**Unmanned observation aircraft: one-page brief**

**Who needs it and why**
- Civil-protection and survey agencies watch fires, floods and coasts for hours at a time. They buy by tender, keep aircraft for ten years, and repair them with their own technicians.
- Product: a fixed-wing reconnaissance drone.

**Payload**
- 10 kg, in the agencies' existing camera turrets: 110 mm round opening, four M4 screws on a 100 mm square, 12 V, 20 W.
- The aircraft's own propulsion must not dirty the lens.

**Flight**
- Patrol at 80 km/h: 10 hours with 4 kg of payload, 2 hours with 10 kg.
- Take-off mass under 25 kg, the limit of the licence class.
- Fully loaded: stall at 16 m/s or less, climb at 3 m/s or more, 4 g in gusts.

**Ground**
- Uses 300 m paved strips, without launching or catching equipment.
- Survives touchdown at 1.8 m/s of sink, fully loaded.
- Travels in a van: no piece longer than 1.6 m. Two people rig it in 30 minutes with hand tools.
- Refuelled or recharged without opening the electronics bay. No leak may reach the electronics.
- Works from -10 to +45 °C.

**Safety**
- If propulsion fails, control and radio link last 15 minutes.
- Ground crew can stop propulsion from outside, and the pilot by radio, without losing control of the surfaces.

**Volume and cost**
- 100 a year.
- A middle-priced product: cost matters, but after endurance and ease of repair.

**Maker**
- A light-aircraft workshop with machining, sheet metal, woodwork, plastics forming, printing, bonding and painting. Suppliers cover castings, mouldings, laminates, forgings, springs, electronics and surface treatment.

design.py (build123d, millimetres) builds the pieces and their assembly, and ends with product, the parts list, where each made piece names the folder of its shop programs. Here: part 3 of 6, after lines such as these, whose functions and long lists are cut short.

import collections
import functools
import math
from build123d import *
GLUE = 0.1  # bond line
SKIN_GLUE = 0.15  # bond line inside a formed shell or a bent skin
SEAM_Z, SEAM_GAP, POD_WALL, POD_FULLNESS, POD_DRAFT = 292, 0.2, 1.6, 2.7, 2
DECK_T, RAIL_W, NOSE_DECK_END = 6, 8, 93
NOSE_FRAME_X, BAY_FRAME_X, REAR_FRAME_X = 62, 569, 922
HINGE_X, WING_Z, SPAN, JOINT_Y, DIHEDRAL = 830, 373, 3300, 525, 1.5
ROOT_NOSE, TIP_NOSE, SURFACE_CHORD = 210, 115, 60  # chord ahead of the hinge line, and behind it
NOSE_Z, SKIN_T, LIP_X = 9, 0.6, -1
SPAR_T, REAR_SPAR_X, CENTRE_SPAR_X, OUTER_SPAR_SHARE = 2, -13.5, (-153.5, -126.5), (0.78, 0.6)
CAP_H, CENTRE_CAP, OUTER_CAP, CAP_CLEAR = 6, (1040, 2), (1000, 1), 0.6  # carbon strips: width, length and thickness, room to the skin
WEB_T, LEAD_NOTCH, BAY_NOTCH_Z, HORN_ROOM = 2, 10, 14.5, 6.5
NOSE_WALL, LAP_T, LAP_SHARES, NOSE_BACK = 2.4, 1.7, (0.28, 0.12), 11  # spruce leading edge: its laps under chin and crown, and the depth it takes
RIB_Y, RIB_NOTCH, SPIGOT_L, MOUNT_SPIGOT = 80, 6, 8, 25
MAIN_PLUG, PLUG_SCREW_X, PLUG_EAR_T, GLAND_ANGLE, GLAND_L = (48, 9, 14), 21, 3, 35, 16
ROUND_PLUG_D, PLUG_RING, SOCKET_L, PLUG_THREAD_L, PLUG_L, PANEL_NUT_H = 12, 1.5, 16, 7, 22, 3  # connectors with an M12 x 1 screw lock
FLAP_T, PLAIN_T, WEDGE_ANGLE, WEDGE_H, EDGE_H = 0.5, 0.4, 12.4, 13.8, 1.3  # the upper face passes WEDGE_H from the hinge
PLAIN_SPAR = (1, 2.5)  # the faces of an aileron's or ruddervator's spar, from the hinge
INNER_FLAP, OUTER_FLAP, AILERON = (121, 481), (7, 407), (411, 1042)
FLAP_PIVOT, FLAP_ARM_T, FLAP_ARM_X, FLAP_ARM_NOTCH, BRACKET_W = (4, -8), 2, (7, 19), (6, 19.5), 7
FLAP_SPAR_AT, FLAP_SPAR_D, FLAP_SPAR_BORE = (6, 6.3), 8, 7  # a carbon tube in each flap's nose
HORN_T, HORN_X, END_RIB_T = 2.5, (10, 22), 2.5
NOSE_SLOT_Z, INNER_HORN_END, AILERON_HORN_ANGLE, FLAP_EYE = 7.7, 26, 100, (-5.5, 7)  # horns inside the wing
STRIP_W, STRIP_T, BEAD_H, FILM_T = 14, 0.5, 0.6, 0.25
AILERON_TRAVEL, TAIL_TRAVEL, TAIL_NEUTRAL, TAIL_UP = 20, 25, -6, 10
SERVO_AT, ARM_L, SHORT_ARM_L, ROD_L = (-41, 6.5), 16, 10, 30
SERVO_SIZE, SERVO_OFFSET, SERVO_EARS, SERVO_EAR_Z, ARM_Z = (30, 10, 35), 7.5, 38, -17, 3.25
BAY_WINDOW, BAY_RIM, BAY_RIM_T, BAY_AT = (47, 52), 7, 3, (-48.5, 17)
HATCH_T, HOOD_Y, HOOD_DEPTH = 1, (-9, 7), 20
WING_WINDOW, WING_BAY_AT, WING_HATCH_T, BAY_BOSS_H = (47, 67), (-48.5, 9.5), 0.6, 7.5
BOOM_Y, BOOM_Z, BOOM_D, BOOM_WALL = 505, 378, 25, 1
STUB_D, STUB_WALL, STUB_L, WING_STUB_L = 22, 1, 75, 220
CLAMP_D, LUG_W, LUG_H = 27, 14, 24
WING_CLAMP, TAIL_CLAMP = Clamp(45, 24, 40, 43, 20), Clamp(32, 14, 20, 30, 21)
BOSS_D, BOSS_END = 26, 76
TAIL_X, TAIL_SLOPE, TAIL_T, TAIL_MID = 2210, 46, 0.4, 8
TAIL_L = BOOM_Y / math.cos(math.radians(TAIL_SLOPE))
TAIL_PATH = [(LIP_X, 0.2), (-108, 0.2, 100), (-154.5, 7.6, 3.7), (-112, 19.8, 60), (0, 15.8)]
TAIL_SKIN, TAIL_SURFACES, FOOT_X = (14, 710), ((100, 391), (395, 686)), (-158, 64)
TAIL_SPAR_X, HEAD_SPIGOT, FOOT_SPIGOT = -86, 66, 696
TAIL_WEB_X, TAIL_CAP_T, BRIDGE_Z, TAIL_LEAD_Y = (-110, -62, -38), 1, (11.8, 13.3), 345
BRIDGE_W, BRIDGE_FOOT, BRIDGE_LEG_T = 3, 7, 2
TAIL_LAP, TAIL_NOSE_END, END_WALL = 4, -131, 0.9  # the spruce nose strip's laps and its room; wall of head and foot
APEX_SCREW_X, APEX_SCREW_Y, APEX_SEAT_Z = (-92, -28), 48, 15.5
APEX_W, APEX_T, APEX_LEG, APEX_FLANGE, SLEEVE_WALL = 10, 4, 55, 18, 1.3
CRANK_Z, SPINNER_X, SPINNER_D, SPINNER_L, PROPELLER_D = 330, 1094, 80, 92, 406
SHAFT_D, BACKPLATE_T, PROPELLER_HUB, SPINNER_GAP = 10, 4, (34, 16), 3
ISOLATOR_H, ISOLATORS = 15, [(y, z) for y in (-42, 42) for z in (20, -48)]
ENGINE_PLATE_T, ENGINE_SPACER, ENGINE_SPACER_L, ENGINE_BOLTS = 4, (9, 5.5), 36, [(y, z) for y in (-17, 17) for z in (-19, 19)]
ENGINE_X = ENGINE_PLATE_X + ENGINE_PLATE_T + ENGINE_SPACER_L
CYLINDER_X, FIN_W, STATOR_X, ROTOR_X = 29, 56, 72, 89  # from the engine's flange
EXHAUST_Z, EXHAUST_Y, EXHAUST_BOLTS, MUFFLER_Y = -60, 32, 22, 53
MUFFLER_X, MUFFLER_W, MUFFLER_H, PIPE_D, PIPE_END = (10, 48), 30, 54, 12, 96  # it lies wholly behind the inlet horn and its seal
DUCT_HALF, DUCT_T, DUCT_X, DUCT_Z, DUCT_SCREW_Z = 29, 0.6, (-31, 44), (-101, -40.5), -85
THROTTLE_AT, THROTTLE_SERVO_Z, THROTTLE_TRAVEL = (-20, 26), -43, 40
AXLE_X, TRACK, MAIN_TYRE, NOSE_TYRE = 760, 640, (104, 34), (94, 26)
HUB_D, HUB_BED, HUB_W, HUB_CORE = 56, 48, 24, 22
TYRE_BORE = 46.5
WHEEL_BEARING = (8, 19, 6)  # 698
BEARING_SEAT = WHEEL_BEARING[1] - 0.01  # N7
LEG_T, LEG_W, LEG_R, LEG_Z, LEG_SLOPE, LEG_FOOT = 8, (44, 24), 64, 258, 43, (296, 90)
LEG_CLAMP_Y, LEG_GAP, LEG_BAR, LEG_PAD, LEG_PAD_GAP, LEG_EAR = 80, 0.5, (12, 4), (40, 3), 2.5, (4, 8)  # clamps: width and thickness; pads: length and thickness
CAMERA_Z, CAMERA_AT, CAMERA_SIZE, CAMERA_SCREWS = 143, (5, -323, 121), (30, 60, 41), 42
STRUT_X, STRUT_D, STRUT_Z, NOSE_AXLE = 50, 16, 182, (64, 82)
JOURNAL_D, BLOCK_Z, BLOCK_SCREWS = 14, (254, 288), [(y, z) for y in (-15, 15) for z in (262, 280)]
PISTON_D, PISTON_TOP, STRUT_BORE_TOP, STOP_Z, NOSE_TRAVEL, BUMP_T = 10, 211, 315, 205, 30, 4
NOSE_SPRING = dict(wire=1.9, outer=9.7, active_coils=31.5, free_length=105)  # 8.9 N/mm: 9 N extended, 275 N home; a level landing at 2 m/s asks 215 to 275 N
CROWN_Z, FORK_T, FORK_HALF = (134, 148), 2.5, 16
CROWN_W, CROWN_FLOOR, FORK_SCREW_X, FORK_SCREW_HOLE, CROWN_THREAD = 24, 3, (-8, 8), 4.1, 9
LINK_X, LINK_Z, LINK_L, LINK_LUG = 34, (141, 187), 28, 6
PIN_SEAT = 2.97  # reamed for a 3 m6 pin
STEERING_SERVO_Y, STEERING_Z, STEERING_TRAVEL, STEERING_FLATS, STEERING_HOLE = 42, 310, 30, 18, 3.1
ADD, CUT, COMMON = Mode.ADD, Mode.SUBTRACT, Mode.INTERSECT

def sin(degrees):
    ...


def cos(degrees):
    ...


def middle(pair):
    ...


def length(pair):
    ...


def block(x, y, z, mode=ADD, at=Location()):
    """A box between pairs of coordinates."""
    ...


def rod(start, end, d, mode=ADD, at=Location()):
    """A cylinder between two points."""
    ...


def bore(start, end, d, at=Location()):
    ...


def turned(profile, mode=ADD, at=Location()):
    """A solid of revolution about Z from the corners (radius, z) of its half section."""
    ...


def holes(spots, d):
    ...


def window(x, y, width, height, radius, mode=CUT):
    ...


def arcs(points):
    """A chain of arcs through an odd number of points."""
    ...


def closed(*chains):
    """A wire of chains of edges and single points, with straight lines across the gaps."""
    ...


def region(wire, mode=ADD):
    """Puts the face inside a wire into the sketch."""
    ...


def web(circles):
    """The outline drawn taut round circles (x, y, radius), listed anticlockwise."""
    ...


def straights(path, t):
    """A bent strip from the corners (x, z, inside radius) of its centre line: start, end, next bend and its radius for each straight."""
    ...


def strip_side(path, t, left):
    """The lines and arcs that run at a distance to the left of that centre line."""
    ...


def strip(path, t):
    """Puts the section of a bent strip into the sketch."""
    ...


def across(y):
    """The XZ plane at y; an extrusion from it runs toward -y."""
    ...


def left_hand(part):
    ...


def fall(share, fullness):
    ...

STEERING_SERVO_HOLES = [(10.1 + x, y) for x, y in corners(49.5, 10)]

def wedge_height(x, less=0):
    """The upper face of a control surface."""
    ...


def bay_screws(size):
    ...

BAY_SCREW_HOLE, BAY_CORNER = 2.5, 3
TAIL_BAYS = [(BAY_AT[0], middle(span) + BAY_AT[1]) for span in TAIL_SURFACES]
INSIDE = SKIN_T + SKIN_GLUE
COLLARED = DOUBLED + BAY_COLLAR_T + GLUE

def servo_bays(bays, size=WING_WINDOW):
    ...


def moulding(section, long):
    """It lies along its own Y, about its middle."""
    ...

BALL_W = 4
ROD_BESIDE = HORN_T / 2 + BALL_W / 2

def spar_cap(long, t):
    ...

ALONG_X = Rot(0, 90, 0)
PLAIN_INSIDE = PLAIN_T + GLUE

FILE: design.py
def make_flap_bracket():
    x, z = FLAP_PIVOT
    with BuildPart() as bracket:
        with BuildSketch(Plane.XZ):
            web([(x, z, 3.6), (-12, -2.5, 2), (-32, -1.6, 1.2)])
        extrude(amount=BRACKET_W / 2, both=True)
        block((-36, -5), (-BRACKET_W / 2, BRACKET_W / 2), (-2.5, -GLUE))
        bore((x, -BRACKET_W, z), (x, BRACKET_W, z), 3 + GLUE)
    return bracket.part


TAIL_HORN_ANGLE = math.degrees(math.atan2(-SERVO_AT[1], -SERVO_AT[0])) - 90  # square to the push rod
TAIL_EYE = (ARM_L * cos(TAIL_HORN_ANGLE), ARM_L * sin(TAIL_HORN_ANGLE))
AILERON_EYE = (SHORT_ARM_L * cos(AILERON_HORN_ANGLE), SHORT_ARM_L * sin(AILERON_HORN_ANGLE))


def make_horn():
    with BuildPart() as horn:
        with BuildSketch(Plane.XZ):
            web([(*TAIL_EYE, 3), (HORN_X[1] + 2, -1.5 - GLUE, 1.5), (HORN_X[0], -1.5 - GLUE, 1.5)])
            Polygon((HORN_X[0], -1), (HORN_X[1], -1), *((x, wedge_height(x, PLAIN_INSIDE)) for x in HORN_X[::-1]), align=None)
            holes([(middle(HORN_X), 4.5)], 4)
            holes([TAIL_EYE], 2)
        extrude(amount=HORN_T / 2, both=True)
    return horn.part


def inner_horn(eye, floor, under, spar=None):
    """A rib bonded to both faces of the surface; its eye stays inside the wing"""
    (x, z), neck = eye, NOSE_SLOT_Z + 0.3
    with BuildPart() as horn:
        with BuildSketch(Plane.XZ):
            Polygon(eye, (x + 2, neck), (4, neck), (spar[0] if spar else 8, floor), (INNER_HORN_END, floor), *((end, wedge_height(end, under)) for end in (INNER_HORN_END, 6)), (-2, 12.2), (x - 2, z + 2), align=None)
            with Locations(eye):
                Circle(3)
            if spar:
                with Locations(spar):
                    Circle(spar[1] - floor)
                holes([spar], FLAP_SPAR_D + 2 * GLUE)
            holes([(15, 5.5)], 4)
            holes([eye], 2)
        extrude(amount=HORN_T / 2, both=True)
    return horn.part


def make_aileron_horn():
    return inner_horn(AILERON_EYE, PLAIN_INSIDE, PLAIN_INSIDE)


def make_flap_horn():
    return inner_horn(FLAP_EYE, FLAP_T + GLUE, GLUE, FLAP_SPAR_AT)


def hinge_path(down):
    half = STRIP_T / 2
    end = Vector(STRIP_W / 2, -half).rotate(Axis.Z, -down)
    return [(-STRIP_W / 2, -half), (-half * sin(down / 2) / cos(down / 2), -half, STRIP_T), (end.X, end.Y)]


BEAD_SECTION = [(-STRIP_W / 2, 0), (-STRIP_W / 2, -STRIP_T), (STRIP_W / 2, -STRIP_T), (STRIP_W / 2, 0), (PLAIN_SPAR[0] - GLUE, 0), (PLAIN_SPAR[0] - GLUE, BEAD_H), (LIP_X + GLUE, BEAD_H), (LIP_X + GLUE, 0)]


def make_aileron_hinge():
    """Silicone, bonded under both edges; its bead fills the gap between lip and aileron and is bonded to both.
    1.1 mm thick over 2 mm, it cannot fold: the rod's 31 N shorten it by 0.03 mm. It takes 0.04 N m to bend it by 20 degrees."""
    with BuildPart() as hinge:
        with BuildSketch(Plane.XZ):
            Polygon(*BEAD_SECTION, align=None)
        extrude(amount=length(AILERON) / 2, both=True)
    return hinge.part


def make_tail_hinge():
    """Aramid tape, bonded under both edges of the gap."""
    with BuildPart() as hinge:
        with BuildSketch(Plane.XZ):
            strip(hinge_path(TAIL_NEUTRAL - TAIL_UP), STRIP_T)
        extrude(amount=length(TAIL_SURFACES[0]) / 2, both=True)
    return hinge.part


FILM_R, FILM_WRAP = WEDGE_H + 0.05, 36
FILM_NOTCH = (3.5, 12)  # its end and width: the push rod passes here


def film_path():
    """A flat tab on the aileron, then an arc about the hinge that slides in under the wing's lip."""
    radius = FILM_R + FILM_T / 2

    def on_tangent(angle, along):
        return radius * sin(angle) + along * cos(angle), radius * cos(angle) - along * sin(angle)
    corner = on_tangent(WEDGE_ANGLE, -radius * sin(FILM_WRAP / 2) / cos(FILM_WRAP / 2))
    return [on_tangent(WEDGE_ANGLE, 12), (*corner, FILM_R), on_tangent(WEDGE_ANGLE - FILM_WRAP, -1)]


def make_gap_film():
    with BuildPart() as film:
        with BuildSketch(Plane.XZ):
            strip(film_path(), FILM_T)
        extrude(amount=length(AILERON) / 2, both=True)
        block((-FILM_R, FILM_NOTCH[0]), (-FILM_NOTCH[1] / 2, FILM_NOTCH[1] / 2), (0, 2 * FILM_R), CUT)
    return film.part


# Servo bays

SERVO_EAR_X = (SERVO_OFFSET - SERVO_EARS / 2, SERVO_OFFSET + SERVO_EARS / 2)
SERVO_POSTS = [(SERVO_AT[0] - x, ARM_Z - SERVO_EAR_Z) for x in SERVO_EAR_X]


def bay_rim(size):
    with BuildSketch() as rim:
        RectangleRounded(size[0] + 2 * BAY_RIM, size[1] + 2 * BAY_RIM, 3)
        RectangleRounded(*size, BAY_CORNER, mode=CUT)
    extrude(rim.sketch, amount=BAY_RIM_T)
    for x, y in bay_screws(size):
        rod((x, y, 0), (x, y, BAY_BOSS_H), 6)
        bore((x, y, 0), (x, y, BAY_BOSS_H), 1.75)


def make_servo_frame():
    """Two bridges on gusseted legs carry the tail's webs over the servo"""
    edge, (low, high) = BAY_WINDOW[1] / 2, (z - TAIL_T - SKIN_GLUE for z in BRIDGE_Z)
    with BuildPart() as frame:
        bay_rim(BAY_WINDOW)
        for x in (web - BAY_AT[0] for web in TAIL_WEB_X[1:]):
            with BuildSketch(Plane.XZ):
                with Locations((x, BAY_RIM_T)):
                    Polygon((-BRIDGE_FOOT / 2, 0), (BRIDGE_FOOT / 2, 0), (BRIDGE_W / 2, low - BAY_RIM_T), (BRIDGE_W / 2, high - BAY_RIM_T),
                            (-BRIDGE_W / 2, high - BAY_RIM_T), (-BRIDGE_W / 2, low - BAY_RIM_T), align=None)
            extrude(amount=edge + BAY_RIM, both=True)
            block((x - BRIDGE_FOOT, x + BRIDGE_FOOT), (-edge - BAY_RIM + BRIDGE_LEG_T, edge + BAY_RIM - BRIDGE_LEG_T), (BAY_RIM_T, low), CUT)
    return frame.part


def wing_servo_frame(base):
    """The servo hangs under its two brackets, and comes out through the window"""
    seat, edge, y = SERVO_AT[1] + 1 - base, WING_WINDOW[0] / 2, SERVO_POSTS[0][1] - WING_BAY_AT[1]
    top = seat + 5.5
    with BuildPart() as frame:
        bay_rim(WING_WINDOW)
        for side in (1, -1):
            block((side * edge, side * (edge + 4)), (y - 5, y + 5), (1, top))
            block((side * (SERVO_EARS / 2 - 3), side * (edge + 4)), (y - 5, y + 5), (seat, top))
            bore((side * SERVO_EARS / 2, y, seat), (side * SERVO_EARS / 2, y, top), 1.75)
    return frame.part


def make_wing_servo_frame():
    return wing_servo_frame(INSIDE)


def make_centre_servo_frame():
    """It stands on a collar, so its brackets are lower."""
    return wing_servo_frame(COLLARED)


def make_wing_hatch():
    with BuildPart() as hatch:
        with BuildSketch():
            RectangleRounded(WING_WINDOW[0] + 2 * BAY_RIM + 2, WING_WINDOW[1] + 2 * BAY_RIM + 2, 4)
            holes(bay_screws(WING_WINDOW), BAY_SCREW_HOLE)
        extrude(amount=WING_HATCH_T)
    return hatch.part


def make_servo_hatch():
    """For the tail. The servo is screwed to its two posts; the hood covers the arm and is open aft for the push rod."""
    rear = BAY_AT[0] + BAY_WINDOW[0] / 2 + BAY_RIM
    with BuildPart() as hatch:
        with BuildSketch():
            window(*BAY_AT, BAY_WINDOW[0] + 2 * BAY_RIM, BAY_WINDOW[1] + 2 * BAY_RIM, 3, ADD)
            holes([(BAY_AT[0] + x, BAY_AT[1] + y) for x, y in bay_screws(BAY_WINDOW)], BAY_SCREW_HOLE)
        extrude(amount=-HATCH_T)
        with BuildSketch(across(HOOD_Y[1] + 1)) as hood:
            Polygon((-74, -0.5), (-60, -HOOD_DEPTH - 1), (rear - 5, -HOOD_DEPTH - 1), (rear, -0.5), align=None)
            fillet(hood.vertices().sort_by(Axis.X)[1], 8)
        extrude(amount=length(HOOD_Y) + 2)
        with BuildSketch(across(HOOD_Y[1])) as room:
            Polygon((-73.8, 1), (-59.5, -HOOD_DEPTH), (rear + 1, -HOOD_DEPTH), (rear + 1, 1), align=None)
            fillet(room.vertices().sort_by(Axis.X)[1], 7)
        extrude(amount=length(HOOD_Y), mode=CUT)
        for x, y in SERVO_POSTS:
            rod((x, y, 0), (x, y, SERVO_AT[1] - 1), 6)
            bore((x, y, 0.2), (x, y, SERVO_AT[1]), 1.75)
    return hatch.part


def make_mirrored_servo_hatch():
    return left_hand(make_servo_hatch())


# Booms

CLAMP_BORE, CLAMP_SLIT, CLAMP_SCREW_X = STUB_D + 0.05, 2, 18
CLAMP_SPIGOT_D = BOOM_D - 2 * BOOM_WALL - 0.15
SLIT_SAW_D, SLIT_SAW_AT = 63, (32, -15)  # where the slitting saw stops, from the axis and from the lug's end


def clamp_profile(size):
    end = size.long + size.spigot
    return [(CLAMP_BORE / 2 + 0.5, 0), (CLAMP_D / 2, 0), (CLAMP_D / 2, size.long), (CLAMP_SPIGOT_D / 2, size.long), (CLAMP_SPIGOT_D / 2, end - 0.5), (CLAMP_SPIGOT_D / 2 - 0.5, end),
            (size.way / 2, end), (size.way / 2, size.stub), (CLAMP_BORE / 2, size.stub), (CLAMP_BORE / 2, 0.5)]


def clamp_lug():
    with BuildSketch() as lug:
        Circle(CLAMP_D / 2)
        window(LUG_H / 2, 0, LUG_H, LUG_W, 3, ADD)
        fillet([v for v in lug.vertices() if 5 < v.X < CLAMP_D / 2], 5.5)
    return lug.sketch


def tube_clamp(size):
    """Its spigot is bonded into the boom; the slit mouth closes on a stub tube."""
    lug = clamp_lug()
    with BuildPart() as clamp:
        extrude(lug, amount=size.lug)
        bore((0, 0, 0), (0, 0, size.lug), CLAMP_D - 1)
        turned(clamp_profile(size))
        with BuildSketch(Plane.XZ):
            with Locations((SLIT_SAW_AT[0], size.lug / 2 + SLIT_SAW_AT[1])):
                SlotCenterToCenter(size.lug, SLIT_SAW_D, rotation=90)
        extrude(amount=CLAMP_SLIT / 2, both=True, mode=CUT)
        bore((CLAMP_SCREW_X, 0, size.lug / 2), (CLAMP_SCREW_X, LUG_W, size.lug / 2), 4.5)
        bore((CLAMP_SCREW_X, 0, size.lug / 2), (CLAMP_SCREW_X, -LUG_W, size.lug / 2), 4)
    return clamp.part


def make_boom_clamp():
    return tube_clamp(WING_CLAMP)


def make_tail_clamp():
    """Shorter, as the boom bends least here."""
    return tube_clamp(TAIL_CLAMP)


def tube(outer, inner, long):
    with BuildPart() as part:
        rod((0, 0, 0), (0, 0, long), outer)
        bore((0, 0, 0), (0, 0, long), inner)
    return part.part


def make_stub_tube():
    return tube(STUB_D, STUB_D - 2 * STUB_WALL, STUB_L)


def make_wing_stub_tube():
    """60 N on a boom's end bend it to 240 MPa, half of what it bears."""
    return tube(STUB_D, STUB_D - 2 * STUB_WALL, WING_STUB_L)


def make_socket_bush():
    """Holds the boom's socket at the mouth of a stub tube, where fingers reach it"""
    return tube(STUB_D - 2 * (STUB_WALL + GLUE), ROUND_PLUG_D + 2 * GLUE, SOCKET_L)


BOOM_X = (HINGE_X + BOSS_END + WING_CLAMP.long, TAIL_X + FOOT_X[0] - TAIL_CLAMP.long)


def make_boom():
    return tube(BOOM_D, BOOM_D - 2 * BOOM_WALL, length(BOOM_X))


# Tail

def tail_height(x, less=0):
    """The outer face of a tail panel, behind its crest."""
    (x0, z0, _), (x1, z1) = TAIL_PATH[-2:]
    return z0 + (z1 - z0) * (x - x0) / (x1 - x0) + TAIL_T / 2 - less


APEX_HOLE, TAIL_INSIDE = 9, TAIL_T + GLUE
TAIL_NOSE = [(point.X, point.Y) for point in (straights(TAIL_PATH, TAIL_T)[1][1], straights(TAIL_PATH, TAIL_T)[2][0])]  # where the two skins end and the round begins
TAIL_LOWER_PATH, TAIL_UPPER_PATH = [*TAIL_PATH[:2], TAIL_NOSE[0]], [TAIL_NOSE[1], *TAIL_PATH[3:]]
TAIL_SKIN_L = length(TAIL_SKIN) - 2 * GLUE


def tail_skin(path):
    with BuildSketch(across(TAIL_SKIN[1] - GLUE)) as section:
        strip(path, TAIL_T)
    extrude(section.sketch, amount=TAIL_SKIN_L)


def make_right_tail_skin():
    """The outer face, which closes the panel."""
    with BuildPart() as skin:
        tail_skin(TAIL_UPPER_PATH)
        for x in APEX_SCREW_X:
            bore((x, APEX_SCREW_Y, TAIL_MID), (x, APEX_SCREW_Y, 30), APEX_HOLE)
    return skin.part


def make_left_tail_skin():
    return left_hand(make_right_tail_skin())


def make_right_tail_lower_skin():
    with BuildPart() as skin:
        tail_skin(TAIL_LOWER_PATH)
        servo_bays(TAIL_BAYS, BAY_WINDOW)
    return skin.part


def make_left_tail_lower_skin():
    return left_hand(make_right_tail_lower_skin())


def tail_strip_section():
    """The round of the leading edge, rebated for both skins and coved behind"""
    face, seat, cove = (strip_side(TAIL_PATH, TAIL_T, TAIL_T / 2 - inset)[3] for inset in (0, TAIL_INSIDE, NOSE_WALL))

    def lap(end, way):
        back, inward = seat % end * way, (cove @ end - seat @ end).normalized()
        return [seat @ end - back * GLUE, seat @ end + back * TAIL_LAP, seat @ end + back * TAIL_LAP + inward * LAP_T]
    return closed([face.trim(0.01, 0.99)], *lap(1, 1), arcs([cove @ u for u in (1, 0.5, 0)]), *lap(0, -1)[::-1])


def make_tail_nose_strip():
    return moulding(tail_strip_section(), TAIL_SKIN_L)


TAIL_SPAR_L = FOOT_SPIGOT - HEAD_SPIGOT - 2 * GLUE


def tail_inside(x, t):
    """Floor and roof of the room that a strip so thick finds at x."""
    edges = strip_side(TAIL_PATH, TAIL_T, -TAIL_T / 2 - GLUE)
    cuts = [[point.Y for edge in edges for point in edge.find_intersection_points(Axis((x + side * t / 2, 0, 0), (0, 1, 0)))] for side in (1, -1)]
    return max(min(cut) for cut in cuts), min(max(cut) for cut in cuts)


def tail_spar(x, capped):
    (low, high), less = tail_inside(x, CAP_H if capped else SPAR_T), TAIL_CAP_T + GLUE if capped else 0
    with BuildPart() as spar:
        with BuildSketch(Plane.XZ):
            with Locations((0, low + less)):
                Rectangle(TAIL_SPAR_L, high - low - 2 * less, align=Align.MIN)
            for along in range(75, 600, 60):
                window(along, (low + high) / 2, 36, 7, 3)
        extrude(amount=SPAR_T / 2, both=True)
    return spar.part


def make_tail_main_spar():
    return tail_spar(TAIL_SPAR_X, True)


def make_tail_rear_spar():
    return tail_spar(REAR_SPAR_X, False)


def make_tail_spar_cap():
    """Bonded flat between the main spar's edges and the skin. A panel's webs stand 23 mm apart at most.
    At 90 N a boom the skin is strained by 0.07 %, and would buckle at 0.24 %."""
    return spar_cap(TAIL_SPAR_L, TAIL_CAP_T)


def tail_web(k):
    """Rigid foam between the two faces; the rear two are notched for the servo frames' bridges."""
    (low, high), start = tail_inside(TAIL_WEB_X[k], WEB_T), HEAD_SPIGOT + GLUE
    with BuildPart() as part:
        with BuildSketch(Plane.XZ):
            with Locations((0, low)):
                Rectangle(TAIL_SPAR_L, high - low, align=Align.MIN)
            for _, y in TAIL_BAYS if k else ():
                window(y - start, 0, BAY_WINDOW[1] + 2 * (BAY_RIM + 2 * GLUE), 2 * (BRIDGE_Z[1] + GLUE), 0.1)
            if k == 2:
                window(TAIL_LEAD_Y - start, TAIL_MID + 1, 26, 7, 3)
        extrude(amount=WEB_T / 2, both=True)
    return part.part


def make_tail_front_web():
    return tail_web(0)


def make_tail_middle_web():
    return tail_web(1)


def make_tail_rear_web():
    return tail_web(2)


def tail_trailing(inset):
    """The two corners of the fixed trailing edge, or of the hollow in it."""
    x, half = (SURFACE_CHORD - 6 * inset, 0.4) if inset else (SURFACE_CHORD, 0.6)
    return [(x, TAIL_MID + half), (x, TAIL_MID - half)]


def tail_length(y, inset, rear=None):
    """A length of the panel's section, so far under its faces: the whole chord, or as far as x = rear."""
    with BuildPart() as part:
        with BuildSketch(across(y[1])):
            region(closed(strip_side(TAIL_PATH, TAIL_T, TAIL_T / 2 - inset), *(tail_trailing(inset) if rear is None else ((0.5, tail_height(0, inset)), (0.5, inset)))))
        extrude(amount=length(y))
        if rear is not None:
            block((TAIL_NOSE_END + inset - TAIL_INSIDE, rear), y, (0, 25), COMMON)
    return part.part


def tail_wedge(y, inset):
    """The fixed trailing edge beside a ruddervator, or the hollow in it."""
    front = 0.2 + inset
    with BuildPart() as part:
        with BuildSketch(across(y[1])):
            Polygon((front, tail_height(0) - 0.1 - 1.2 * inset), (front, 0.3 + 1.2 * inset), *tail_trailing(inset)[::-1], align=None)
        extrude(amount=length(y))
    return part.part


MITRE = Pos(0, 0, TAIL_MID) * Rot(TAIL_SLOPE, 0, 0)


def make_right_tail_head():
    """A shell, mitred at the apex. Each angle slides into a sleeve, whose web and flanges are bonded between the skins"""
    top, end, ring = TAIL_SKIN[0], TAIL_SURFACES[0][0] - 2, TAIL_SKIN[0] + SPIGOT_L
    slot = (TAIL_MID - APEX_T / 2 - GLUE, TAIL_MID + APEX_T / 2 + GLUE)
    bays = (TAIL_NOSE_END - 1, *(x + way * APEX_FLANGE / 2 for x in APEX_SCREW_X for way in (-1, 1)), 1)
    with BuildPart() as room:
        add(tail_length((-16, top - END_WALL), END_WALL))
        add(tail_length((top - 2, HEAD_SPIGOT), TAIL_INSIDE + END_WALL, -1.5))
        add(tail_wedge((top - 2, end), END_WALL))
        for x in APEX_SCREW_X:
            block((x - APEX_W / 2 - SLEEVE_WALL, x + APEX_W / 2 + SLEEVE_WALL), (-16, HEAD_SPIGOT), (slot[0] - SLEEVE_WALL, slot[1] + SLEEVE_WALL), CUT)
            block((x - SLEEVE_WALL / 2, x + SLEEVE_WALL / 2), (-16, HEAD_SPIGOT), (0, 25), CUT)
            bore((x, APEX_SCREW_Y, 0), (x, APEX_SCREW_Y, 25), APEX_HOLE + 2)
    with BuildPart() as head:
        add(tail_length((-16, top), 0))
        add(tail_length((top - 1, HEAD_SPIGOT), TAIL_INSIDE, 0.5))
        for bay in zip(bays[::2], bays[1::2]):
            block(bay, (ring, HEAD_SPIGOT), (0, 25), CUT)
        add(tail_wedge((top - 1, end), 0))
        add(room.part, mode=CUT)
        block((-200, 100), (-60, 0.05), (-60, 60), CUT, MITRE)
        for x in APEX_SCREW_X:
            wide = (x - APEX_W / 2 - GLUE, x + APEX_W / 2 + GLUE)
            block(wide, (-20, HEAD_SPIGOT), slot, CUT)
            block(wide, (-20, 9), (2, TAIL_MID), CUT)
            bore((x, APEX_SCREW_Y, 1.8), (x, APEX_SCREW_Y, 30), 4.5)
            bore((x, APEX_SCREW_Y, APEX_SEAT_Z), (x, APEX_SCREW_Y, 30), APEX_HOLE)
    return head.part


def make_left_tail_head():
    return left_hand(make_right_tail_head())


def make_right_tail_foot():
    """The round fairing that takes the boom's stub. It is hollow, with a rib in line with each spar"""
    front, rear = FOOT_X
    radius, seat, edge, start = BOSS_D / 2, front + STUB_L - TAIL_CLAMP.stub, TAIL_SKIN[1], TAIL_SURFACES[1][1] + 2
    boom = Pos(0, TAIL_L, TAIL_MID) * ALONG_X
    with BuildPart() as barrel:
        with BuildSketch(Plane.XZ):
            region(closed((0, front), (radius, front), (radius, 0), [Edge.make_three_point_arc((radius - 3, rear - 10), ((radius - 3) * cos(45), rear - 10 + 10 * sin(45)), (0, rear))]))
        revolve(axis=Axis.Z)
    with BuildPart() as room:
        add(tail_length((edge + END_WALL, TAIL_L), END_WALL))
        add(tail_length((FOOT_SPIGOT, edge + 2), TAIL_INSIDE + END_WALL, -1.5))
        add(tail_wedge((start, edge + 2), END_WALL))
        add(boom * barrel.part, mode=CUT)
        for x in (TAIL_SPAR_X, REAR_SPAR_X):
            block((x - SPAR_T / 2, x + SPAR_T / 2), (FOOT_SPIGOT, TAIL_L), (0, 25), CUT)
    with BuildPart() as foot:
        add(tail_length((edge, TAIL_L - 3), 0))
        add(tail_length((FOOT_SPIGOT, edge + 1), TAIL_INSIDE, 0.5))
        add(tail_wedge((start, edge + 1), 0))
        add(boom * barrel.part)
        add(room.part, mode=CUT)
        turned([(0, front), (STUB_D / 2 + 0.6, front), (STUB_D / 2 + GLUE, front + 0.5), (STUB_D / 2 + GLUE, seat), (10, seat), (10, seat + 1),
                (radius - END_WALL, seat + 3), (radius - END_WALL, 0), (radius - 3 - END_WALL, rear - 10), (5, rear - 3), (0, rear - 2)], CUT, boom)
        block((TAIL_WEB_X[1], REAR_SPAR_X - 3), (edge + 2, TAIL_L), (2.2, 14.5), CUT)
    return foot.part


def make_left_tail_foot():
    return left_hand(make_right_tail_foot())


APEX_PATH = [(-APEX_LEG * cos(TAIL_SLOPE), -APEX_LEG * sin(TAIL_SLOPE)), (0, 0, 5), (APEX_LEG * cos(TAIL_SLOPE), -APEX_LEG * sin(TAIL_SLOPE))]


def make_apex_angle():
    with BuildPart() as angle:
        with BuildSketch(Plane.XZ):
            strip(APEX_PATH, APEX_T)
        extrude(amount=APEX_W / 2, both=True)
        for side in (1, -1):
            bore((side * APEX_SCREW_Y, 0, -5), (side * APEX_SCREW_Y, 0, 5), 4, Rot(0, side * TAIL_SLOPE, 0))
    return angle.part


# Main gear

MAIN_AXLE_Z = MAIN_TYRE[0] / 2
LEG_KNEE_Y = LEG_FOOT[0] - (LEG_Z - LEG_FOOT[1]) * cos(LEG_SLOPE) / sin(LEG_SLOPE)
LEG_HALF = [(LEG_KNEE_Y, LEG_Z, LEG_R), (*LEG_FOOT, LEG_R), (LEG_FOOT[0], MAIN_AXLE_Z - LEG_W[1] / 2)]
LEG_PATH = [(-y, *rest) for y, *rest in LEG_HALF[::-1]] + LEG_HALF
LEG_TAPER_Z = [point.Y for point in straights(LEG_PATH, LEG_T)[3][:2]]


def make_main_leg():
    """Both legs are one bow, a leaf spring that is clamped unpierced; its knees lie inside the pod, and four ears locate it between the saddles.
    Its bends have eight times its thickness for a radius: 6 % of strain, where the alloy bears 11.
    At 21.5 kg a landing at 2 m/s bends it by 50 mm and to 320 MPa; it yields at 503. The propeller then clears by 30 mm at 5 degrees nose-up.
    Its own X lies across the aircraft."""
    (upper, lower), ear = (w / 2 for w in LEG_W), LEG_CLAMP_Y - LEG_BAR[0] / 2 - LEG_GAP
    with BuildPart() as blank:
        with BuildSketch(Plane.YZ):
            tip = Edge.make_three_point_arc((-lower, MAIN_AXLE_Z), (0, MAIN_AXLE_Z - lower + 1), (lower, MAIN_AXLE_Z))
            region(closed([tip], (lower, LEG_TAPER_Z[1]), (upper, LEG_TAPER_Z[0]), (upper, LEG_Z + 5), (-upper, LEG_Z + 5), (-upper, LEG_TAPER_Z[0]), (-lower, LEG_TAPER_Z[1])))
        extrude(amount=TRACK, both=True)
        with BuildSketch(Plane.XY.offset(LEG_Z - 5)):
            for side in (1, -1):
                window(side * (ear - LEG_EAR[1] / 2), 0, LEG_EAR[1], LEG_W[0] + 2 * LEG_EAR[0], 1, ADD)
        extrude(amount=10)
    with BuildPart() as leg:
        with BuildSketch(Plane.XZ):
            strip(LEG_PATH, LEG_T)
        extrude(amount=LEG_W[0], both=True)
        add(blank.part, mode=COMMON)
        bore((-TRACK / 2, 0, MAIN_AXLE_Z), (TRACK / 2, 0, MAIN_AXLE_Z), AXLE_HOLE)
    return leg.part


AXLE_R, AXLE_HOLE, AXLE_STUD = WHEEL_BEARING[0] / 2, WHEEL_BEARING[0] + 0.2, LEG_T + 11
SPACER_D, SPACER_BORE, HUB_SPACER_L, FORK_SPACER_L = 11, AXLE_HOLE, HUB_CORE - 2 * WHEEL_BEARING[2], FORK_HALF - HUB_CORE / 2
AXLE_SHOULDER = TRACK / 2 - HUB_CORE / 2 - LEG_FOOT[0] - LEG_T / 2
AXLE_END = AXLE_SHOULDER + HUB_CORE + FORK_SPACER_L + 11
MAIN_AXLE_PROFILE = [(0, -AXLE_STUD), (AXLE_R - 0.8, -AXLE_STUD), (AXLE_R, 0.8 - AXLE_STUD), (AXLE_R, 0), (7.5, 0), (7.5, AXLE_SHOULDER - 4), (SPACER_D / 2, AXLE_SHOULDER - 2), (SPACER_D / 2, AXLE_SHOULDER),
                     (AXLE_R, AXLE_SHOULDER), (AXLE_R, AXLE_END - 0.8), (AXLE_R - 0.8, AXLE_END), (0, AXLE_END)]


def make_main_axle():
    with BuildPart() as axle:
        turned(MAIN_AXLE_PROFILE)
    return axle.part


def make_hub_spacer():
    return tube(SPACER_D, SPACER_BORE, HUB_SPACER_L)


def make_fork_spacer():
    return tube(SPACER_D, SPACER_BORE, FORK_SPACER_L)


HUB_HOLES, HUB_HOLE_D, HUB_HOLE_R, HUB_FLANGE, HUB_WEB, HUB_RECESS = 8, 9, 17, 2, 5, (11.5, 22.5)
HUB_DISH = [(HUB_BED / 2, HUB_W / 2), (HUB_BED / 2 - 1, HUB_CORE / 2), (BEARING_SEAT / 2 + 0.3, HUB_CORE / 2), (BEARING_SEAT / 2, HUB_CORE / 2 - 0.3),
            (BEARING_SEAT / 2, HUB_SPACER_L / 2), (8, HUB_SPACER_L / 2)]
HUB_RIM = [(HUB_BED / 2, HUB_W / 2 - HUB_FLANGE), (HUB_D / 2, HUB_W / 2 - HUB_FLANGE), (HUB_D / 2, HUB_W / 2 - 0.5), (HUB_D / 2 - 0.5, HUB_W / 2)]


def make_wheel_hub():
    """Dished on both sides. Its bearings stand 16 mm apart: 190 N of scrub at the tyre load one with 720 N, of the 910 N that it bears at rest."""
    half = HUB_RIM + HUB_DISH
    with BuildPart() as hub:
        turned(half + [(r, -z) for r, z in half[::-1]])
        for way in (1, -1):
            turned([(HUB_RECESS[0], way * HUB_WEB / 2), (HUB_RECESS[1], way * HUB_WEB / 2), (HUB_RECESS[1], way * HUB_W), (HUB_RECESS[0], way * HUB_W)], CUT)
        with PolarLocations(HUB_HOLE_R, HUB_HOLES):
            Hole(HUB_HOLE_D / 2)
    return hub.part


def tyre(size):
    """Stretched onto the hub's bed."""
    outer, half = size[0] / 2, size[1] / 2
    bead, rim = HUB_W / 2 - HUB_FLANGE, HUB_D / 2
    crown = [Edge.make_three_point_arc((outer - half, -half), (outer, 0), (outer - half, half))]
    with BuildPart() as part:
        with BuildSketch(Plane.XZ):
            wall = [(rim + 0.1, HUB_W / 2), (rim + 0.1, bead), (TYRE_BORE / 2, bead)]
            region(closed(*((r, -z) for r, z in wall[::-1]), crown, *wall))
        revolve(axis=Axis.Z)
    return part.part


def make_main_tyre():
    return tyre(MAIN_TYRE)


def make_nose_tyre():
    return tyre(NOSE_TYRE)


# The camera on the left leg. The clamp's frame lies in the leg: Z out of its upper face.
CAMERA_LEG = Pos(0, -LEG_KNEE_Y - (LEG_Z - CAMERA_Z) * cos(LEG_SLOPE) / sin(LEG_SLOPE), CAMERA_Z) * Rot(LEG_SLOPE, 0, 0)


def make_camera_bracket():
    x, y, z = CAMERA_AT
    root = (CAMERA_LEG * Pos(0, 0, LEG_T / 2 + 3)).position
    inboard = y + CAMERA_SIZE[1] / 2 + 0.3
    with BuildPart() as bracket:
        block((-CAMERA_SCREWS / 2 - 5, CAMERA_SCREWS / 2 + 5), (-14, 14), (LEG_T / 2, LEG_T / 2 + 8), at=CAMERA_LEG)
        for side in (1, -1):
            block((side * (CAMERA_SCREWS / 2 - 3.5), side * (CAMERA_SCREWS / 2 + 5)), (-10, 10), (1 - LEG_T / 2, LEG_T / 2), at=CAMERA_LEG)
        with BuildSketch(Plane.YZ.offset(x - 7)):
            Polygon((root.Y + 4, root.Z + 8), (inboard, z + 30), (inboard, z), (y - 12, z), (y - 12, z - 4), (inboard + 6, z - 4), (root.Y - 8, root.Z - 6), align=None)
        extrude(amount=14)
        bore((x, y, z - 5), (x, y, z), 6.6)
        for side in (1, -1):
            bore((side * CAMERA_SCREWS / 2, 0, -3), (side * CAMERA_SCREWS / 2, 0, 12), 2.3, CAMERA_LEG)
    return bracket.part


def make_camera_strap():
    with BuildPart() as strap:
        with BuildSketch():
            RectangleRounded(CAMERA_SCREWS + 10, 20, 4)
            holes([(side * CAMERA_SCREWS / 2, 0) for side in (1, -1)], 3.2)
        extrude(amount=3)
    return strap.part


# Nose gear. Its pieces have their Z on the steering axis, at its height above the ground.

BUSH = (JOURNAL_D, 16, 12, 22, 1)  # bore, outside, length, flange and its thickness
BLOCK_FRONT, BLOCK_REAR, BLOCK_HALF = -11, NOSE_FRAME_X - STRUT_X, 20
STEERING_PIN_Z = STRUT_BORE_TOP + 5  # over the spring's seat
SPRING_BORE, RUN_TOP = PISTON_D - 0.1, PISTON_TOP + NOSE_TRAVEL + 2 * BUMP_T  # the bore is reamed only where the piston runs
STRUT_SHOULDER, STRUT_TOP = BLOCK_Z[0] - BUSH[4], STEERING_PIN_Z + 5
STEERING_HUB_Z = BLOCK_Z[1] + BUSH[4] + 0.1
STRUT_PROFILE = [(PISTON_D / 2 + 0.4, STRUT_Z), (STRUT_D / 2 - 0.4, STRUT_Z), (STRUT_D / 2, STRUT_Z + 0.4), (STRUT_D / 2, STRUT_SHOULDER), (JOURNAL_D / 2 - 0.025, STRUT_SHOULDER),
                 (JOURNAL_D / 2 - 0.025, STRUT_TOP - 0.5), (JOURNAL_D / 2 - 0.5, STRUT_TOP), (0, STRUT_TOP), (0, STRUT_BORE_TOP), (SPRING_BORE / 2, STRUT_BORE_TOP),
                 (SPRING_BORE / 2, RUN_TOP), (PISTON_D / 2, RUN_TOP), (PISTON_D / 2, STRUT_Z + 0.4)]
COLLAR_H, COLLAR_D, COLLAR_BORE = 8, 24, STRUT_D + 0.05  # the bore leaves room for the strut's hard coat

FLAT_Y, FLAT_Z = 3.5, (STOP_Z - 1.5 - NOSE_TRAVEL - BUMP_T + 1, STOP_Z + 1.5)
PISTON_R = PISTON_D / 2 - 0.025
PISTON_FOOT, PISTON_SEAT_R = CROWN_Z[0] + CROWN_FLOOR, PISTON_D / 2 + 0.015
PISTON_PROFILE = [(0, PISTON_FOOT), (PISTON_SEAT_R - 0.4, PISTON_FOOT), (PISTON_SEAT_R, PISTON_FOOT + 0.8), (PISTON_SEAT_R, CROWN_Z[1]), (PISTON_R, CROWN_Z[1] + 1),
                  (PISTON_R, PISTON_TOP - 0.4), (PISTON_R - 0.4, PISTON_TOP), (0, PISTON_TOP)]
LINK_APEX = (LINK_X - math.sqrt(LINK_L ** 2 - (length(LINK_Z) / 2) ** 2), middle(LINK_Z))


def make_nose_block():
    with BuildPart() as part:
        with BuildSketch(Plane.XY.offset(BLOCK_Z[0])) as plan:
            Circle(-BLOCK_FRONT)
            with Locations((BLOCK_REAR - 5, 0)):
                Rectangle(10, 2 * BLOCK_HALF)
            fillet([v for v in plan.vertices() if abs(v.X - BLOCK_REAR + 10) < 0.01 and abs(v.Y) < 12], 6.5)
            Circle(BUSH[1] / 2, mode=CUT)
        extrude(amount=length(BLOCK_Z))
        for y, z in BLOCK_SCREWS:
            bore((BLOCK_FRONT, y, z), (BLOCK_REAR, y, z), 4)
    return part.part


def make_nose_strut():
    with BuildPart() as strut:
        turned(STRUT_PROFILE)
        bore((0, 0, STOP_Z), (0, STRUT_D, STOP_Z), 3)
        bore((0, -10, STEERING_PIN_Z), (0, 10, STEERING_PIN_Z), STEERING_HOLE)
    return strut.part


def make_nose_piston():
    """It enters the crown at its full size: 280 N on the wheel, with a quarter of that as drag, bend it to 85 MPa.
    The stop screw stands in a flat on its side, where the drag does not bend it."""
    with BuildPart() as piston:
        turned(PISTON_PROFILE)
        block((-PISTON_D, PISTON_D), (FLAT_Y, PISTON_D), FLAT_Z, CUT)
    return piston.part


def make_bump_ring():
    """Rubber on the crown: it ends the stroke."""
    return tube(STRUT_D, PISTON_D + 0.5, BUMP_T)


def make_nose_spring():
    return tube(NOSE_SPRING["outer"], NOSE_SPRING["outer"] - 2 * NOSE_SPRING["wire"], STRUT_BORE_TOP - PISTON_TOP)


def make_link_collar():
    x, half = LINK_X - STRUT_X, LINK_LUG / 2 - 0.1
    with BuildPart() as collar:
        with BuildSketch(Plane.XY.offset(LINK_Z[1] - COLLAR_H / 2)) as plan:
            Circle(COLLAR_D / 2)
            with Locations(((x - 4) / 2, 0)):
                Rectangle(4 - x, 2 * half)
            fillet([v for v in plan.vertices() if x < v.X < -5], 1.6)
            Circle(COLLAR_BORE / 2, mode=CUT)
        extrude(amount=COLLAR_H)
        bore((x, -10, LINK_Z[1]), (x, 10, LINK_Z[1]), 3.05)
        bore((0, 0, LINK_Z[1]), (COLLAR_D, 0, LINK_Z[1]), 4)
    return collar.part


def make_fork_crown():
    """The piston is pressed down onto its floor, which has an air hole. 280 N on the wheel ask 330 N of a fork screw, which grips with 700."""
    x = LINK_X - STRUT_X
    with BuildPart() as crown:
        with BuildSketch(Plane.XY.offset(CROWN_Z[0])) as plan:
            RectangleRounded(CROWN_W, 2 * FORK_HALF, 0.5)
            with Locations(((x - 4) / 2, 0)):
                Rectangle(4 - x, LINK_LUG + 6)
            fillet([v for v in plan.vertices() if abs(v.X + CROWN_W / 2) < 0.01 and abs(v.Y) < 7], 2.5)
            window(x - 4, 0, 20, LINK_LUG + 0.2, 2.5)
            holes([(0, 0)], PISTON_D / 2)
        extrude(amount=length(CROWN_Z))
        bore((0, 0, PISTON_FOOT), (0, 0, CROWN_Z[1]), PISTON_D)
        for screw_x in FORK_SCREW_X:
            for side in (1, -1):
                turned([(0, 0), (2, 0), (2, CROWN_THREAD), (1.65, CROWN_THREAD), (1.65, CROWN_THREAD + 2), (0, CROWN_THREAD + 3)], CUT, Pos(screw_x, side * FORK_HALF, middle(CROWN_Z)) * Rot(side * 90, 0, 0))
        bore((x, -10, LINK_Z[0]), (x, 10, LINK_Z[0]), PIN_SEAT)
    return crown.part


def torque_link(t, hole):
    with BuildPart() as link:
        with BuildSketch(Plane.XZ):
            with Locations((LINK_L / 2, 0)):
                SlotCenterToCenter(LINK_L, 7)
            holes([(0, 0), (LINK_L, 0)], hole)
        extrude(amount=t / 2, both=True)
    return link.part


def make_upper_torque_link():
    return torque_link(3, PIN_SEAT)


def make_lower_torque_link():
    return torque_link(LINK_LUG, 3.05)


def make_fork_leg():
    axle, z = (NOSE_AXLE[0] - STRUT_X, NOSE_AXLE[1]), middle(CROWN_Z)
    with BuildPart() as leg:
        with BuildSketch(Plane.XZ):
            web([(*axle, 8), (FORK_SCREW_X[1], z, 5), (FORK_SCREW_X[0], z, 5)])
            holes([axle], AXLE_HOLE)
            holes([(x, z) for x in FORK_SCREW_X], FORK_SCREW_HOLE)
        extrude(amount=FORK_T / 2, both=True)
    return leg.part


def make_steering_arm():
    """A bolt through it and the strut carries the torque and keeps the leg in; it goes in by hand."""
    with BuildPart() as arm:
        rod((0, 0, STEERING_HUB_Z), (0, 0, STRUT_TOP), 20)
        with BuildSketch(Plane.XY.offset(STEERING_Z + HORN_T / 2)):
            web([(0, 0, 9), (-ARM_L, 0, 3.5)])
        extrude(amount=-6)
        block((-30, 30), (-STEERING_FLATS / 2, STEERING_FLATS / 2), (STEERING_HUB_Z, STRUT_TOP), COMMON)
        bore((0, 0, STEERING_HUB_Z), (0, 0, STRUT_TOP), JOURNAL_D + 0.1)
        bore((-ARM_L, 0, STEERING_HUB_Z), (-ARM_L, 0, STRUT_TOP), 3)
        bore((0, -11, STEERING_PIN_Z), (0, 11, STEERING_PIN_Z), STEERING_HOLE)
    return arm.part


# Power module. The engine's frame lies on the crank axis, at its mounting flange.

THROTTLE_SERVO_SCREWS = [(THROTTLE_AT[1] - ARM_Z + SERVO_EAR_Z, THROTTLE_SERVO_Z - x) for x in SERVO_EAR_X]


def make_engine_plate():
    with BuildPart() as plate:
        with BuildSketch(Plane.YZ):
            (y, z), (lower_y, lower_z) = ISOLATORS[2], THROTTLE_SERVO_SCREWS[1]
            web([(y, z, 8), (-y, z, 8), (-y, ISOLATORS[3][1], 8), (lower_y, lower_z, 5), (y, ISOLATORS[3][1], 8)])
            holes(ISOLATORS, 4.5)
            holes(ENGINE_BOLTS, 5.5)
            holes([(0, 0)], 26)
            holes(THROTTLE_SERVO_SCREWS, 2)
            for side in (1, -1):
                window(side * 35, -14, 18, 48, 8)
            window(-13, -42, 22, 26, 8)
        extrude(amount=ENGINE_PLATE_T)
    return plate.part


def make_engine_spacer():
    return tube(*ENGINE_SPACER, ENGINE_SPACER_L)


DUCT_PATH = [(-DUCT_HALF - DUCT_T / 2, DUCT_Z[1]), (-DUCT_HALF - DUCT_T / 2, DUCT_Z[0], 3), (DUCT_HALF + DUCT_T / 2, DUCT_Z[0], 3), (DUCT_HALF + DUCT_T / 2, DUCT_Z[1])]


def make_cooling_duct():
    """Leads the air from the inlet horn between the cylinder's fins, the topmost of which is its roof, and on to the outlet.
    Its own X lies across the aircraft."""
    with BuildPart() as duct:
        with BuildSketch(across(-DUCT_X[0])):
            strip(DUCT_PATH, DUCT_T)
        extrude(amount=length(DUCT_X))
        bore((0, 0, DUCT_Z[0] - 2), (0, 0, DUCT_Z[0] + 2), 17)
        bore((-40, 0, DUCT_SCREW_Z), (40, 0, DUCT_SCREW_Z), 3.4)
        with BuildSketch(Plane.YZ):
            window(0, EXHAUST_Z + 12, EXHAUST_BOLTS + 12, 42, 1, ADD)
        extrude(amount=40, mode=CUT)
    return duct.part


SPINNER_WALL, SPINNER_RIM = 1.2, 2
BACKPLATE_PROFILE = [(SHAFT_D / 2, 0), (SPINNER_D / 2, 0), (SPINNER_D / 2, SPINNER_RIM), (SPINNER_D / 2 - SPINNER_WALL - 0.1, SPINNER_RIM),
                     (SPINNER_D / 2 - SPINNER_WALL - 0.1, BACKPLATE_T - 0.4), (SPINNER_D / 2 - SPINNER_WALL - 0.5, BACKPLATE_T), (SHAFT_D / 2, BACKPLATE_T)]
BACKPLATE_HOLES, BACKPLATE_HOLE_D, BACKPLATE_HOLE_R = 8, 15, 27
SHAFT_END, SPINNER_SEAT = 38, 60  # behind the spinner's base


def make_backplate():
    with BuildPart() as plate:
        turned(BACKPLATE_PROFILE)
        with PolarLocations(BACKPLATE_HOLE_R, BACKPLATE_HOLES):
            Hole(BACKPLATE_HOLE_D / 2)
    return plate.part


def make_spinner():
    """Drawn onto the backplate by one screw in the crankshaft's end."""
    def ogive(inset):
        radius, long = SPINNER_D / 2 - inset, SPINNER_L - 1.3 * inset - BACKPLATE_T
        points = [(radius * fall(share, 1.8), BACKPLATE_T + long * share) for share in (0, 0.2, 0.4, 0.6, 0.78, 0.9, 0.97, 1)]
        start = SPINNER_RIM - inset
        return Solid.revolve(Plane.XZ * Face(closed((0, start), (radius, start), [Edge.make_spline([Vector(p) for p in points], [Vector(0, 1), Vector(-1, 0)])])), 360, Axis.Z)
    with BuildPart() as spinner:
        add(ogive(0))
        add(ogive(SPINNER_WALL), mode=CUT)
        rod((0, 0, SHAFT_END + 0.1), (0, 0, SPINNER_L - 1.6), 11)
        bore((0, 0, SHAFT_END), (0, 0, SPINNER_L), 4.5)
        bore((0, 0, SPINNER_SEAT), (0, 0, SPINNER_L), 8)
        with BuildSketch(Plane.YZ):
            window(0, 7, 38, 30, 6, ADD)
        extrude(amount=SPINNER_D, both=True, mode=CUT)
    return spinner.part


# Bought units

def make_engine():
    """Two-stroke with a hanging cylinder and a rear carburettor."""
    x = CYLINDER_X
    with BuildPart() as engine:
        with BuildSketch(Plane.YZ):
            RectangleRounded(46, 50, 6)
        extrude(amount=12)
        turned([(0, 6), (24, 6), (24, 50), (16, 60), (16, STATOR_X), (13, STATOR_X), (13, ROTOR_X - 2), (0, ROTOR_X - 2)], at=ALONG_X)
        block((x - 22, x + 22), (-22, 22), (-34, -18))
        turned([(0, -30), (21, -30), (21, -94), (14, -99), (8, -99), (8, -105), (4, -105), (4, -116), (0, -116)], at=Pos(x, 0, 0))
        with BuildSketch(*(Plane.XY.offset(-42 - 5.5 * k) for k in range(10))):
            window(x, 0, FIN_W, FIN_W, 9, ADD)
        extrude(amount=1.5)
        block((x - 16, x + 16), (10, EXHAUST_Y), (EXHAUST_Z - 8, EXHAUST_Z + 8))
        rod((x, -DUCT_HALF, DUCT_SCREW_Z), (x, DUCT_HALF, DUCT_SCREW_Z), 8)
        block((-32, 0), (-11, 11), (-12, 12))
        turned([(0, -30), (8, -30), (8, -42), (11, -47), (9.5, -47), (6.5, -42), (6.5, -33), (0, -33)], at=ALONG_X)
        rod((-14, -10, 0), (-14, -18, 0), 4)
        block((56, 68), (-5, 5), (14, 22))
        bore((30, 0, 0), (ROTOR_X, 0, 0), 15.1)
        bore((THROTTLE_AT[0], -8, 0), (THROTTLE_AT[0], 12, 0), 5.1)
        for y, z in ENGINE_BOLTS:
            bore((0, y, z), (12, y, z), 5)
        for side in (1, -1):
            bore((x + side * EXHAUST_BOLTS / 2, EXHAUST_Y - 11, EXHAUST_Z), (x + side * EXHAUST_BOLTS / 2, EXHAUST_Y, EXHAUST_Z), 4)
            bore((x, side * (DUCT_HALF - 7), DUCT_SCREW_Z), (x, side * DUCT_HALF, DUCT_SCREW_Z), 3)
    return engine.part


HUB_FACE = SPINNER_X - ENGINE_X


def make_crankshaft():
    with BuildPart() as shaft:
        turned([(0, 30.1), (7.5, 30.1), (7.5, ROTOR_X), (SHAFT_D / 2, ROTOR_X), (SHAFT_D / 2, HUB_FACE + SHAFT_END), (2, HUB_FACE + SHAFT_END), (2, HUB_FACE + SHAFT_END - 12), (0, HUB_FACE + SHAFT_END - 12)])
        block((3, 6.2), (-1.5, 1.5), (ROTOR_X, ROTOR_X + 12))  # Woodruff key
    return shaft.part


def make_throttle_lever():
    with BuildPart() as lever:
        rod((0, 0, -THROTTLE_AT[1] - 7.9), (0, 0, 0), 5)
        with BuildSketch():
            web([(0, 0, 4), (ARM_L, 0, 3)])
            holes([(ARM_L, 0)], 2)
        extrude(amount=HORN_T / 2, both=True)
    return lever.part


def make_generator_stator():
    with BuildPart() as stator:
        with BuildSketch(Plane.XY.offset(STATOR_X)):
            Circle(18)
            with PolarLocations(22, 12):
                RectangleRounded(11, 8, 1.5)
            Circle(13, mode=CUT)
        extrude(amount=13)
    return stator.part


def make_generator_rotor():
    """Its hub drives the propeller."""
    with BuildPart() as rotor:
        turned([(28.6, STATOR_X), (32, STATOR_X), (32, ROTOR_X + 3), (17, ROTOR_X + 5), (17, HUB_FACE), (SHAFT_D / 2, HUB_FACE), (SHAFT_D / 2, ROTOR_X), (28.6, ROTOR_X)])
        block((3, 6.4), (-1.5, 1.5), (ROTOR_X, ROTOR_X + 13), CUT)
    return rotor.part


def make_muffler():
    x, z = CYLINDER_X, EXHAUST_Z
    with BuildPart() as muffler:
        with BuildSketch(Plane.YZ.offset(MUFFLER_X[0])):
            with Locations((MUFFLER_Y, z + (MUFFLER_H - MUFFLER_W) / 2)):
                SlotOverall(MUFFLER_H, MUFFLER_W, rotation=90)
        extrude(amount=length(MUFFLER_X))
        fillet(muffler.edges().filter_by(Axis.X, reverse=True), 3)
        rod((MUFFLER_X[1], MUFFLER_Y, z), (PIPE_END, MUFFLER_Y, z), PIPE_D)
        bore((MUFFLER_X[1], MUFFLER_Y, z), (PIPE_END, MUFFLER_Y, z), PIPE_D - 2)
        block((x - 16, x + 15), (EXHAUST_Y, MUFFLER_Y), (z - 8, z + 8))
        for side in (1, -1):
            bolt = x + side * EXHAUST_BOLTS / 2
            bore((bolt, EXHAUST_Y, z), (bolt, 80, z), 4.3)
            bore((bolt, EXHAUST_Y + 32, z), (bolt, 80, z), 7.6)
    return muffler.part


def make_plug_cap():
    with BuildPart() as cap:
        turned([(4, -106), (7, -106), (7, -119), (0, -119), (0, -116), (4, -116)])
        rod((0, -5, -113), (0, -18, -113), 8)
    return cap.part


def make_propeller():
    """Two blades along X, of 250 mm pitch. A pusher: it turns anticlockwise seen from behind, as the engine does, and drives the air along +Z."""
    hub_d, hub_l = PROPELLER_HUB
    sections = []
    for radius, chord, thick in ((11, 20, 11), (28, 23, 10), (46, 27, 7), (75, 33, 5.5), (110, 34, 4.5), (150, 28, 3.4), (185, 18, 2.3), (PROPELLER_D / 2, 7, 1.2)):
        angle = min(math.degrees(math.atan(250 / (2 * math.pi * radius))), 0.55 * radius)
        place = Plane((radius, 0, hub_l / 2), x_dir=(0, -cos(angle), sin(angle)), z_dir=(1, 0, 0))
        edges = [(-chord / 2, 0), (chord / 2, 0)]
        back = Edge.make_bezier(edges[0], (-chord / 2, 0.9 * thick), (chord / 6, 0.7 * thick), edges[1])
        face = Edge.make_bezier(edges[1], (chord / 6, -0.4 * thick), (-chord / 2, -0.6 * thick), edges[0])
        sections.append(place * Wire([back, face]))
    with BuildPart() as propeller:
        rod((0, 0, 0), (0, 0, hub_l), hub_d)
        with PolarLocations(0, 2):
            add(Solid.make_loft(sections))
        bore((0, 0, 0), (0, 0, hub_l), SHAFT_D)
    return propeller.part


def make_servo_case():
    """Thin wing servo; its output is Z, and it lies flat on its two ears."""
    wide, thick, high = SERVO_SIZE
    with BuildPart() as case:
        with BuildSketch():
            window(SERVO_OFFSET, 0, wide, thick, 1.5, ADD)
        extrude(amount=-high)
        with BuildSketch(Plane.XZ):
            window(SERVO_OFFSET, SERVO_EAR_Z, SERVO_EARS + 6, 7, 2, ADD)
            holes([(x, SERVO_EAR_Z) for x in SERVO_EAR_X], 2.4)
        extrude(amount=1, both=True)
        bore((0, 0, -4), (0, 0, 0), 6.1)
    return case.part


def servo_arm(long):
    """Splined output with its metal arm. The arm lies in the plane Z = 0."""
    with BuildPart() as arm:
        rod((0, 0, -ARM_Z - 3.9), (0, 0, 0), 6)
        with BuildSketch():
            web([(0, 0, 4), (long, 0, 2.5)])
            holes([(long, 0)], 2)
        extrude(amount=HORN_T / 2, both=True)
        rod((0, 0, 0), (0, 0, HORN_T / 2 + 1.5), 5)
    return arm.part


def make_servo_arm():
    return servo_arm(ARM_L)


def make_short_servo_arm():
    return servo_arm(SHORT_ARM_L)


def make_steering_servo_case():
    """Standard servo, 40 x 20 mm; its ears lie on Z = 0."""
    with BuildPart() as case:
        with BuildSketch(Plane.XY.offset(-26.7)):
            window(10.1, 0, 40.4, 20, 1.5, ADD)
        extrude(amount=36.7)
        with BuildSketch():
            window(10.1, 0, 54.5, 20, 1.5, ADD)
            holes(STEERING_SERVO_HOLES, 2.6)
        extrude(amount=2.5)
        rod((0, 0, 10), (0, 0, STEERING_Z - SEAM_Z - DECK_T / 2 - ARM_Z), 13)
        bore((0, 0, STEERING_Z - SEAM_Z - DECK_T / 2 - ARM_Z - 4), (0, 0, 20), 6.1)
    return case.part


def make_ball_link():
    """The bore is Z; the shank points along X. The screw clamps only the ball, which is drawn with its housing"""
    with BuildPart() as link:
        turned([(1.03, -BALL_W / 2), (1.8, -BALL_W / 2), (2.2, -1.3), (3, -1.3), (3, 1.3), (2.2, 1.3), (1.8, BALL_W / 2), (1.03, BALL_W / 2)])
        turned([(0, 2), (1.3, 2), (1.3, 3.5), (1.9, 5), (1.9, 14), (0, 14)], at=ALONG_X)
        bore((5, 0, 0), (14, 0, 0), 2.5)
    return link.part


BALL_D = 4


def make_ball_stud():
    """Screwed into a servo's arm on the bench. Its ball's middle is the origin."""
    face = HORN_T / 2 - ROD_BESIDE
    with BuildPart() as stud:
        Sphere(BALL_D / 2)
        turned([(0, face - HORN_T), (1, face - HORN_T), (1, face), (2, face), (2, face + 0.5), (1.1, face + 0.5), (1.1, 0), (0, 0)])
    return stud.part


def make_ball_socket():
    """Snaps onto the ball along Z; the shank points along X."""
    with BuildPart() as socket:
        rod((0, 0, -1.3), (0, 0, 1.3), 6)
        turned([(0, 2), (1.3, 2), (1.3, 3.5), (1.9, 5), (1.9, 14), (0, 14)], at=ALONG_X)
        Sphere(BALL_D / 2 + 0.03, mode=CUT)
        bore((0, 0, -2), (0, 0, 0), BALL_D - 0.06)
        bore((5, 0, 0), (14, 0, 0), 2.5)
    return socket.part


def make_push_rod():
    with BuildPart() as part:
        rod((0, 0, 0), (0, 0, -ROD_L), 2.5)
    return part.part


def plug_key(play):
    wide, high = PLUG_SCREW_X - 4.5 + play, MAIN_PLUG[1] / 2 - 1.5 + play
    return closed((-wide, -high), (wide - 2, -high), (wide, 2 - high), (wide, high - 2), (wide - 2, high), (-wide, high))


def make_main_socket():
    wide, high, long = MAIN_PLUG
    with BuildPart() as socket:
        block((-wide / 2, wide / 2), (-high / 2, high / 2), (-long, 0))
        with BuildSketch():
            region(plug_key(0.1))
        extrude(amount=-6.2, mode=CUT)
        for side in (1, -1):
            bore((side * PLUG_SCREW_X, 0, 0), (side * PLUG_SCREW_X, 0, -7), 3)
    return socket.part


GLAND = Pos(6, 3, 8.5) * Rot(0, 0, GLAND_ANGLE) * ALONG_X


def make_main_plug():
    """Two screws through its ears lock it; its hood clamps the harness, which leaves down and to the right."""
    wide, high, long = MAIN_PLUG
    with BuildPart() as plug:
        block((-wide / 2, wide / 2), (-high / 2, high / 2), (0, PLUG_EAR_T))
        block((3.5 - PLUG_SCREW_X, PLUG_SCREW_X - 3.5), (-high / 2, high / 2), (0, long))
        rod((0, 0, 0), (0, 0, GLAND_L), 9, at=GLAND)
        with BuildSketch():
            region(plug_key(0))
        extrude(amount=-6)
        chamfer(plug.edges().group_by(Axis.Z)[0], 0.6)
        for side in (1, -1):
            bore((side * PLUG_SCREW_X, 0, 0), (side * PLUG_SCREW_X, 0, PLUG_EAR_T), 3.4)
    return plug.part


def threaded_mouth(d):
    return [(d / 2, PLUG_THREAD_L), (d / 2 - 2, PLUG_THREAD_L), (d / 2 - 2, 1), (0, 1)]
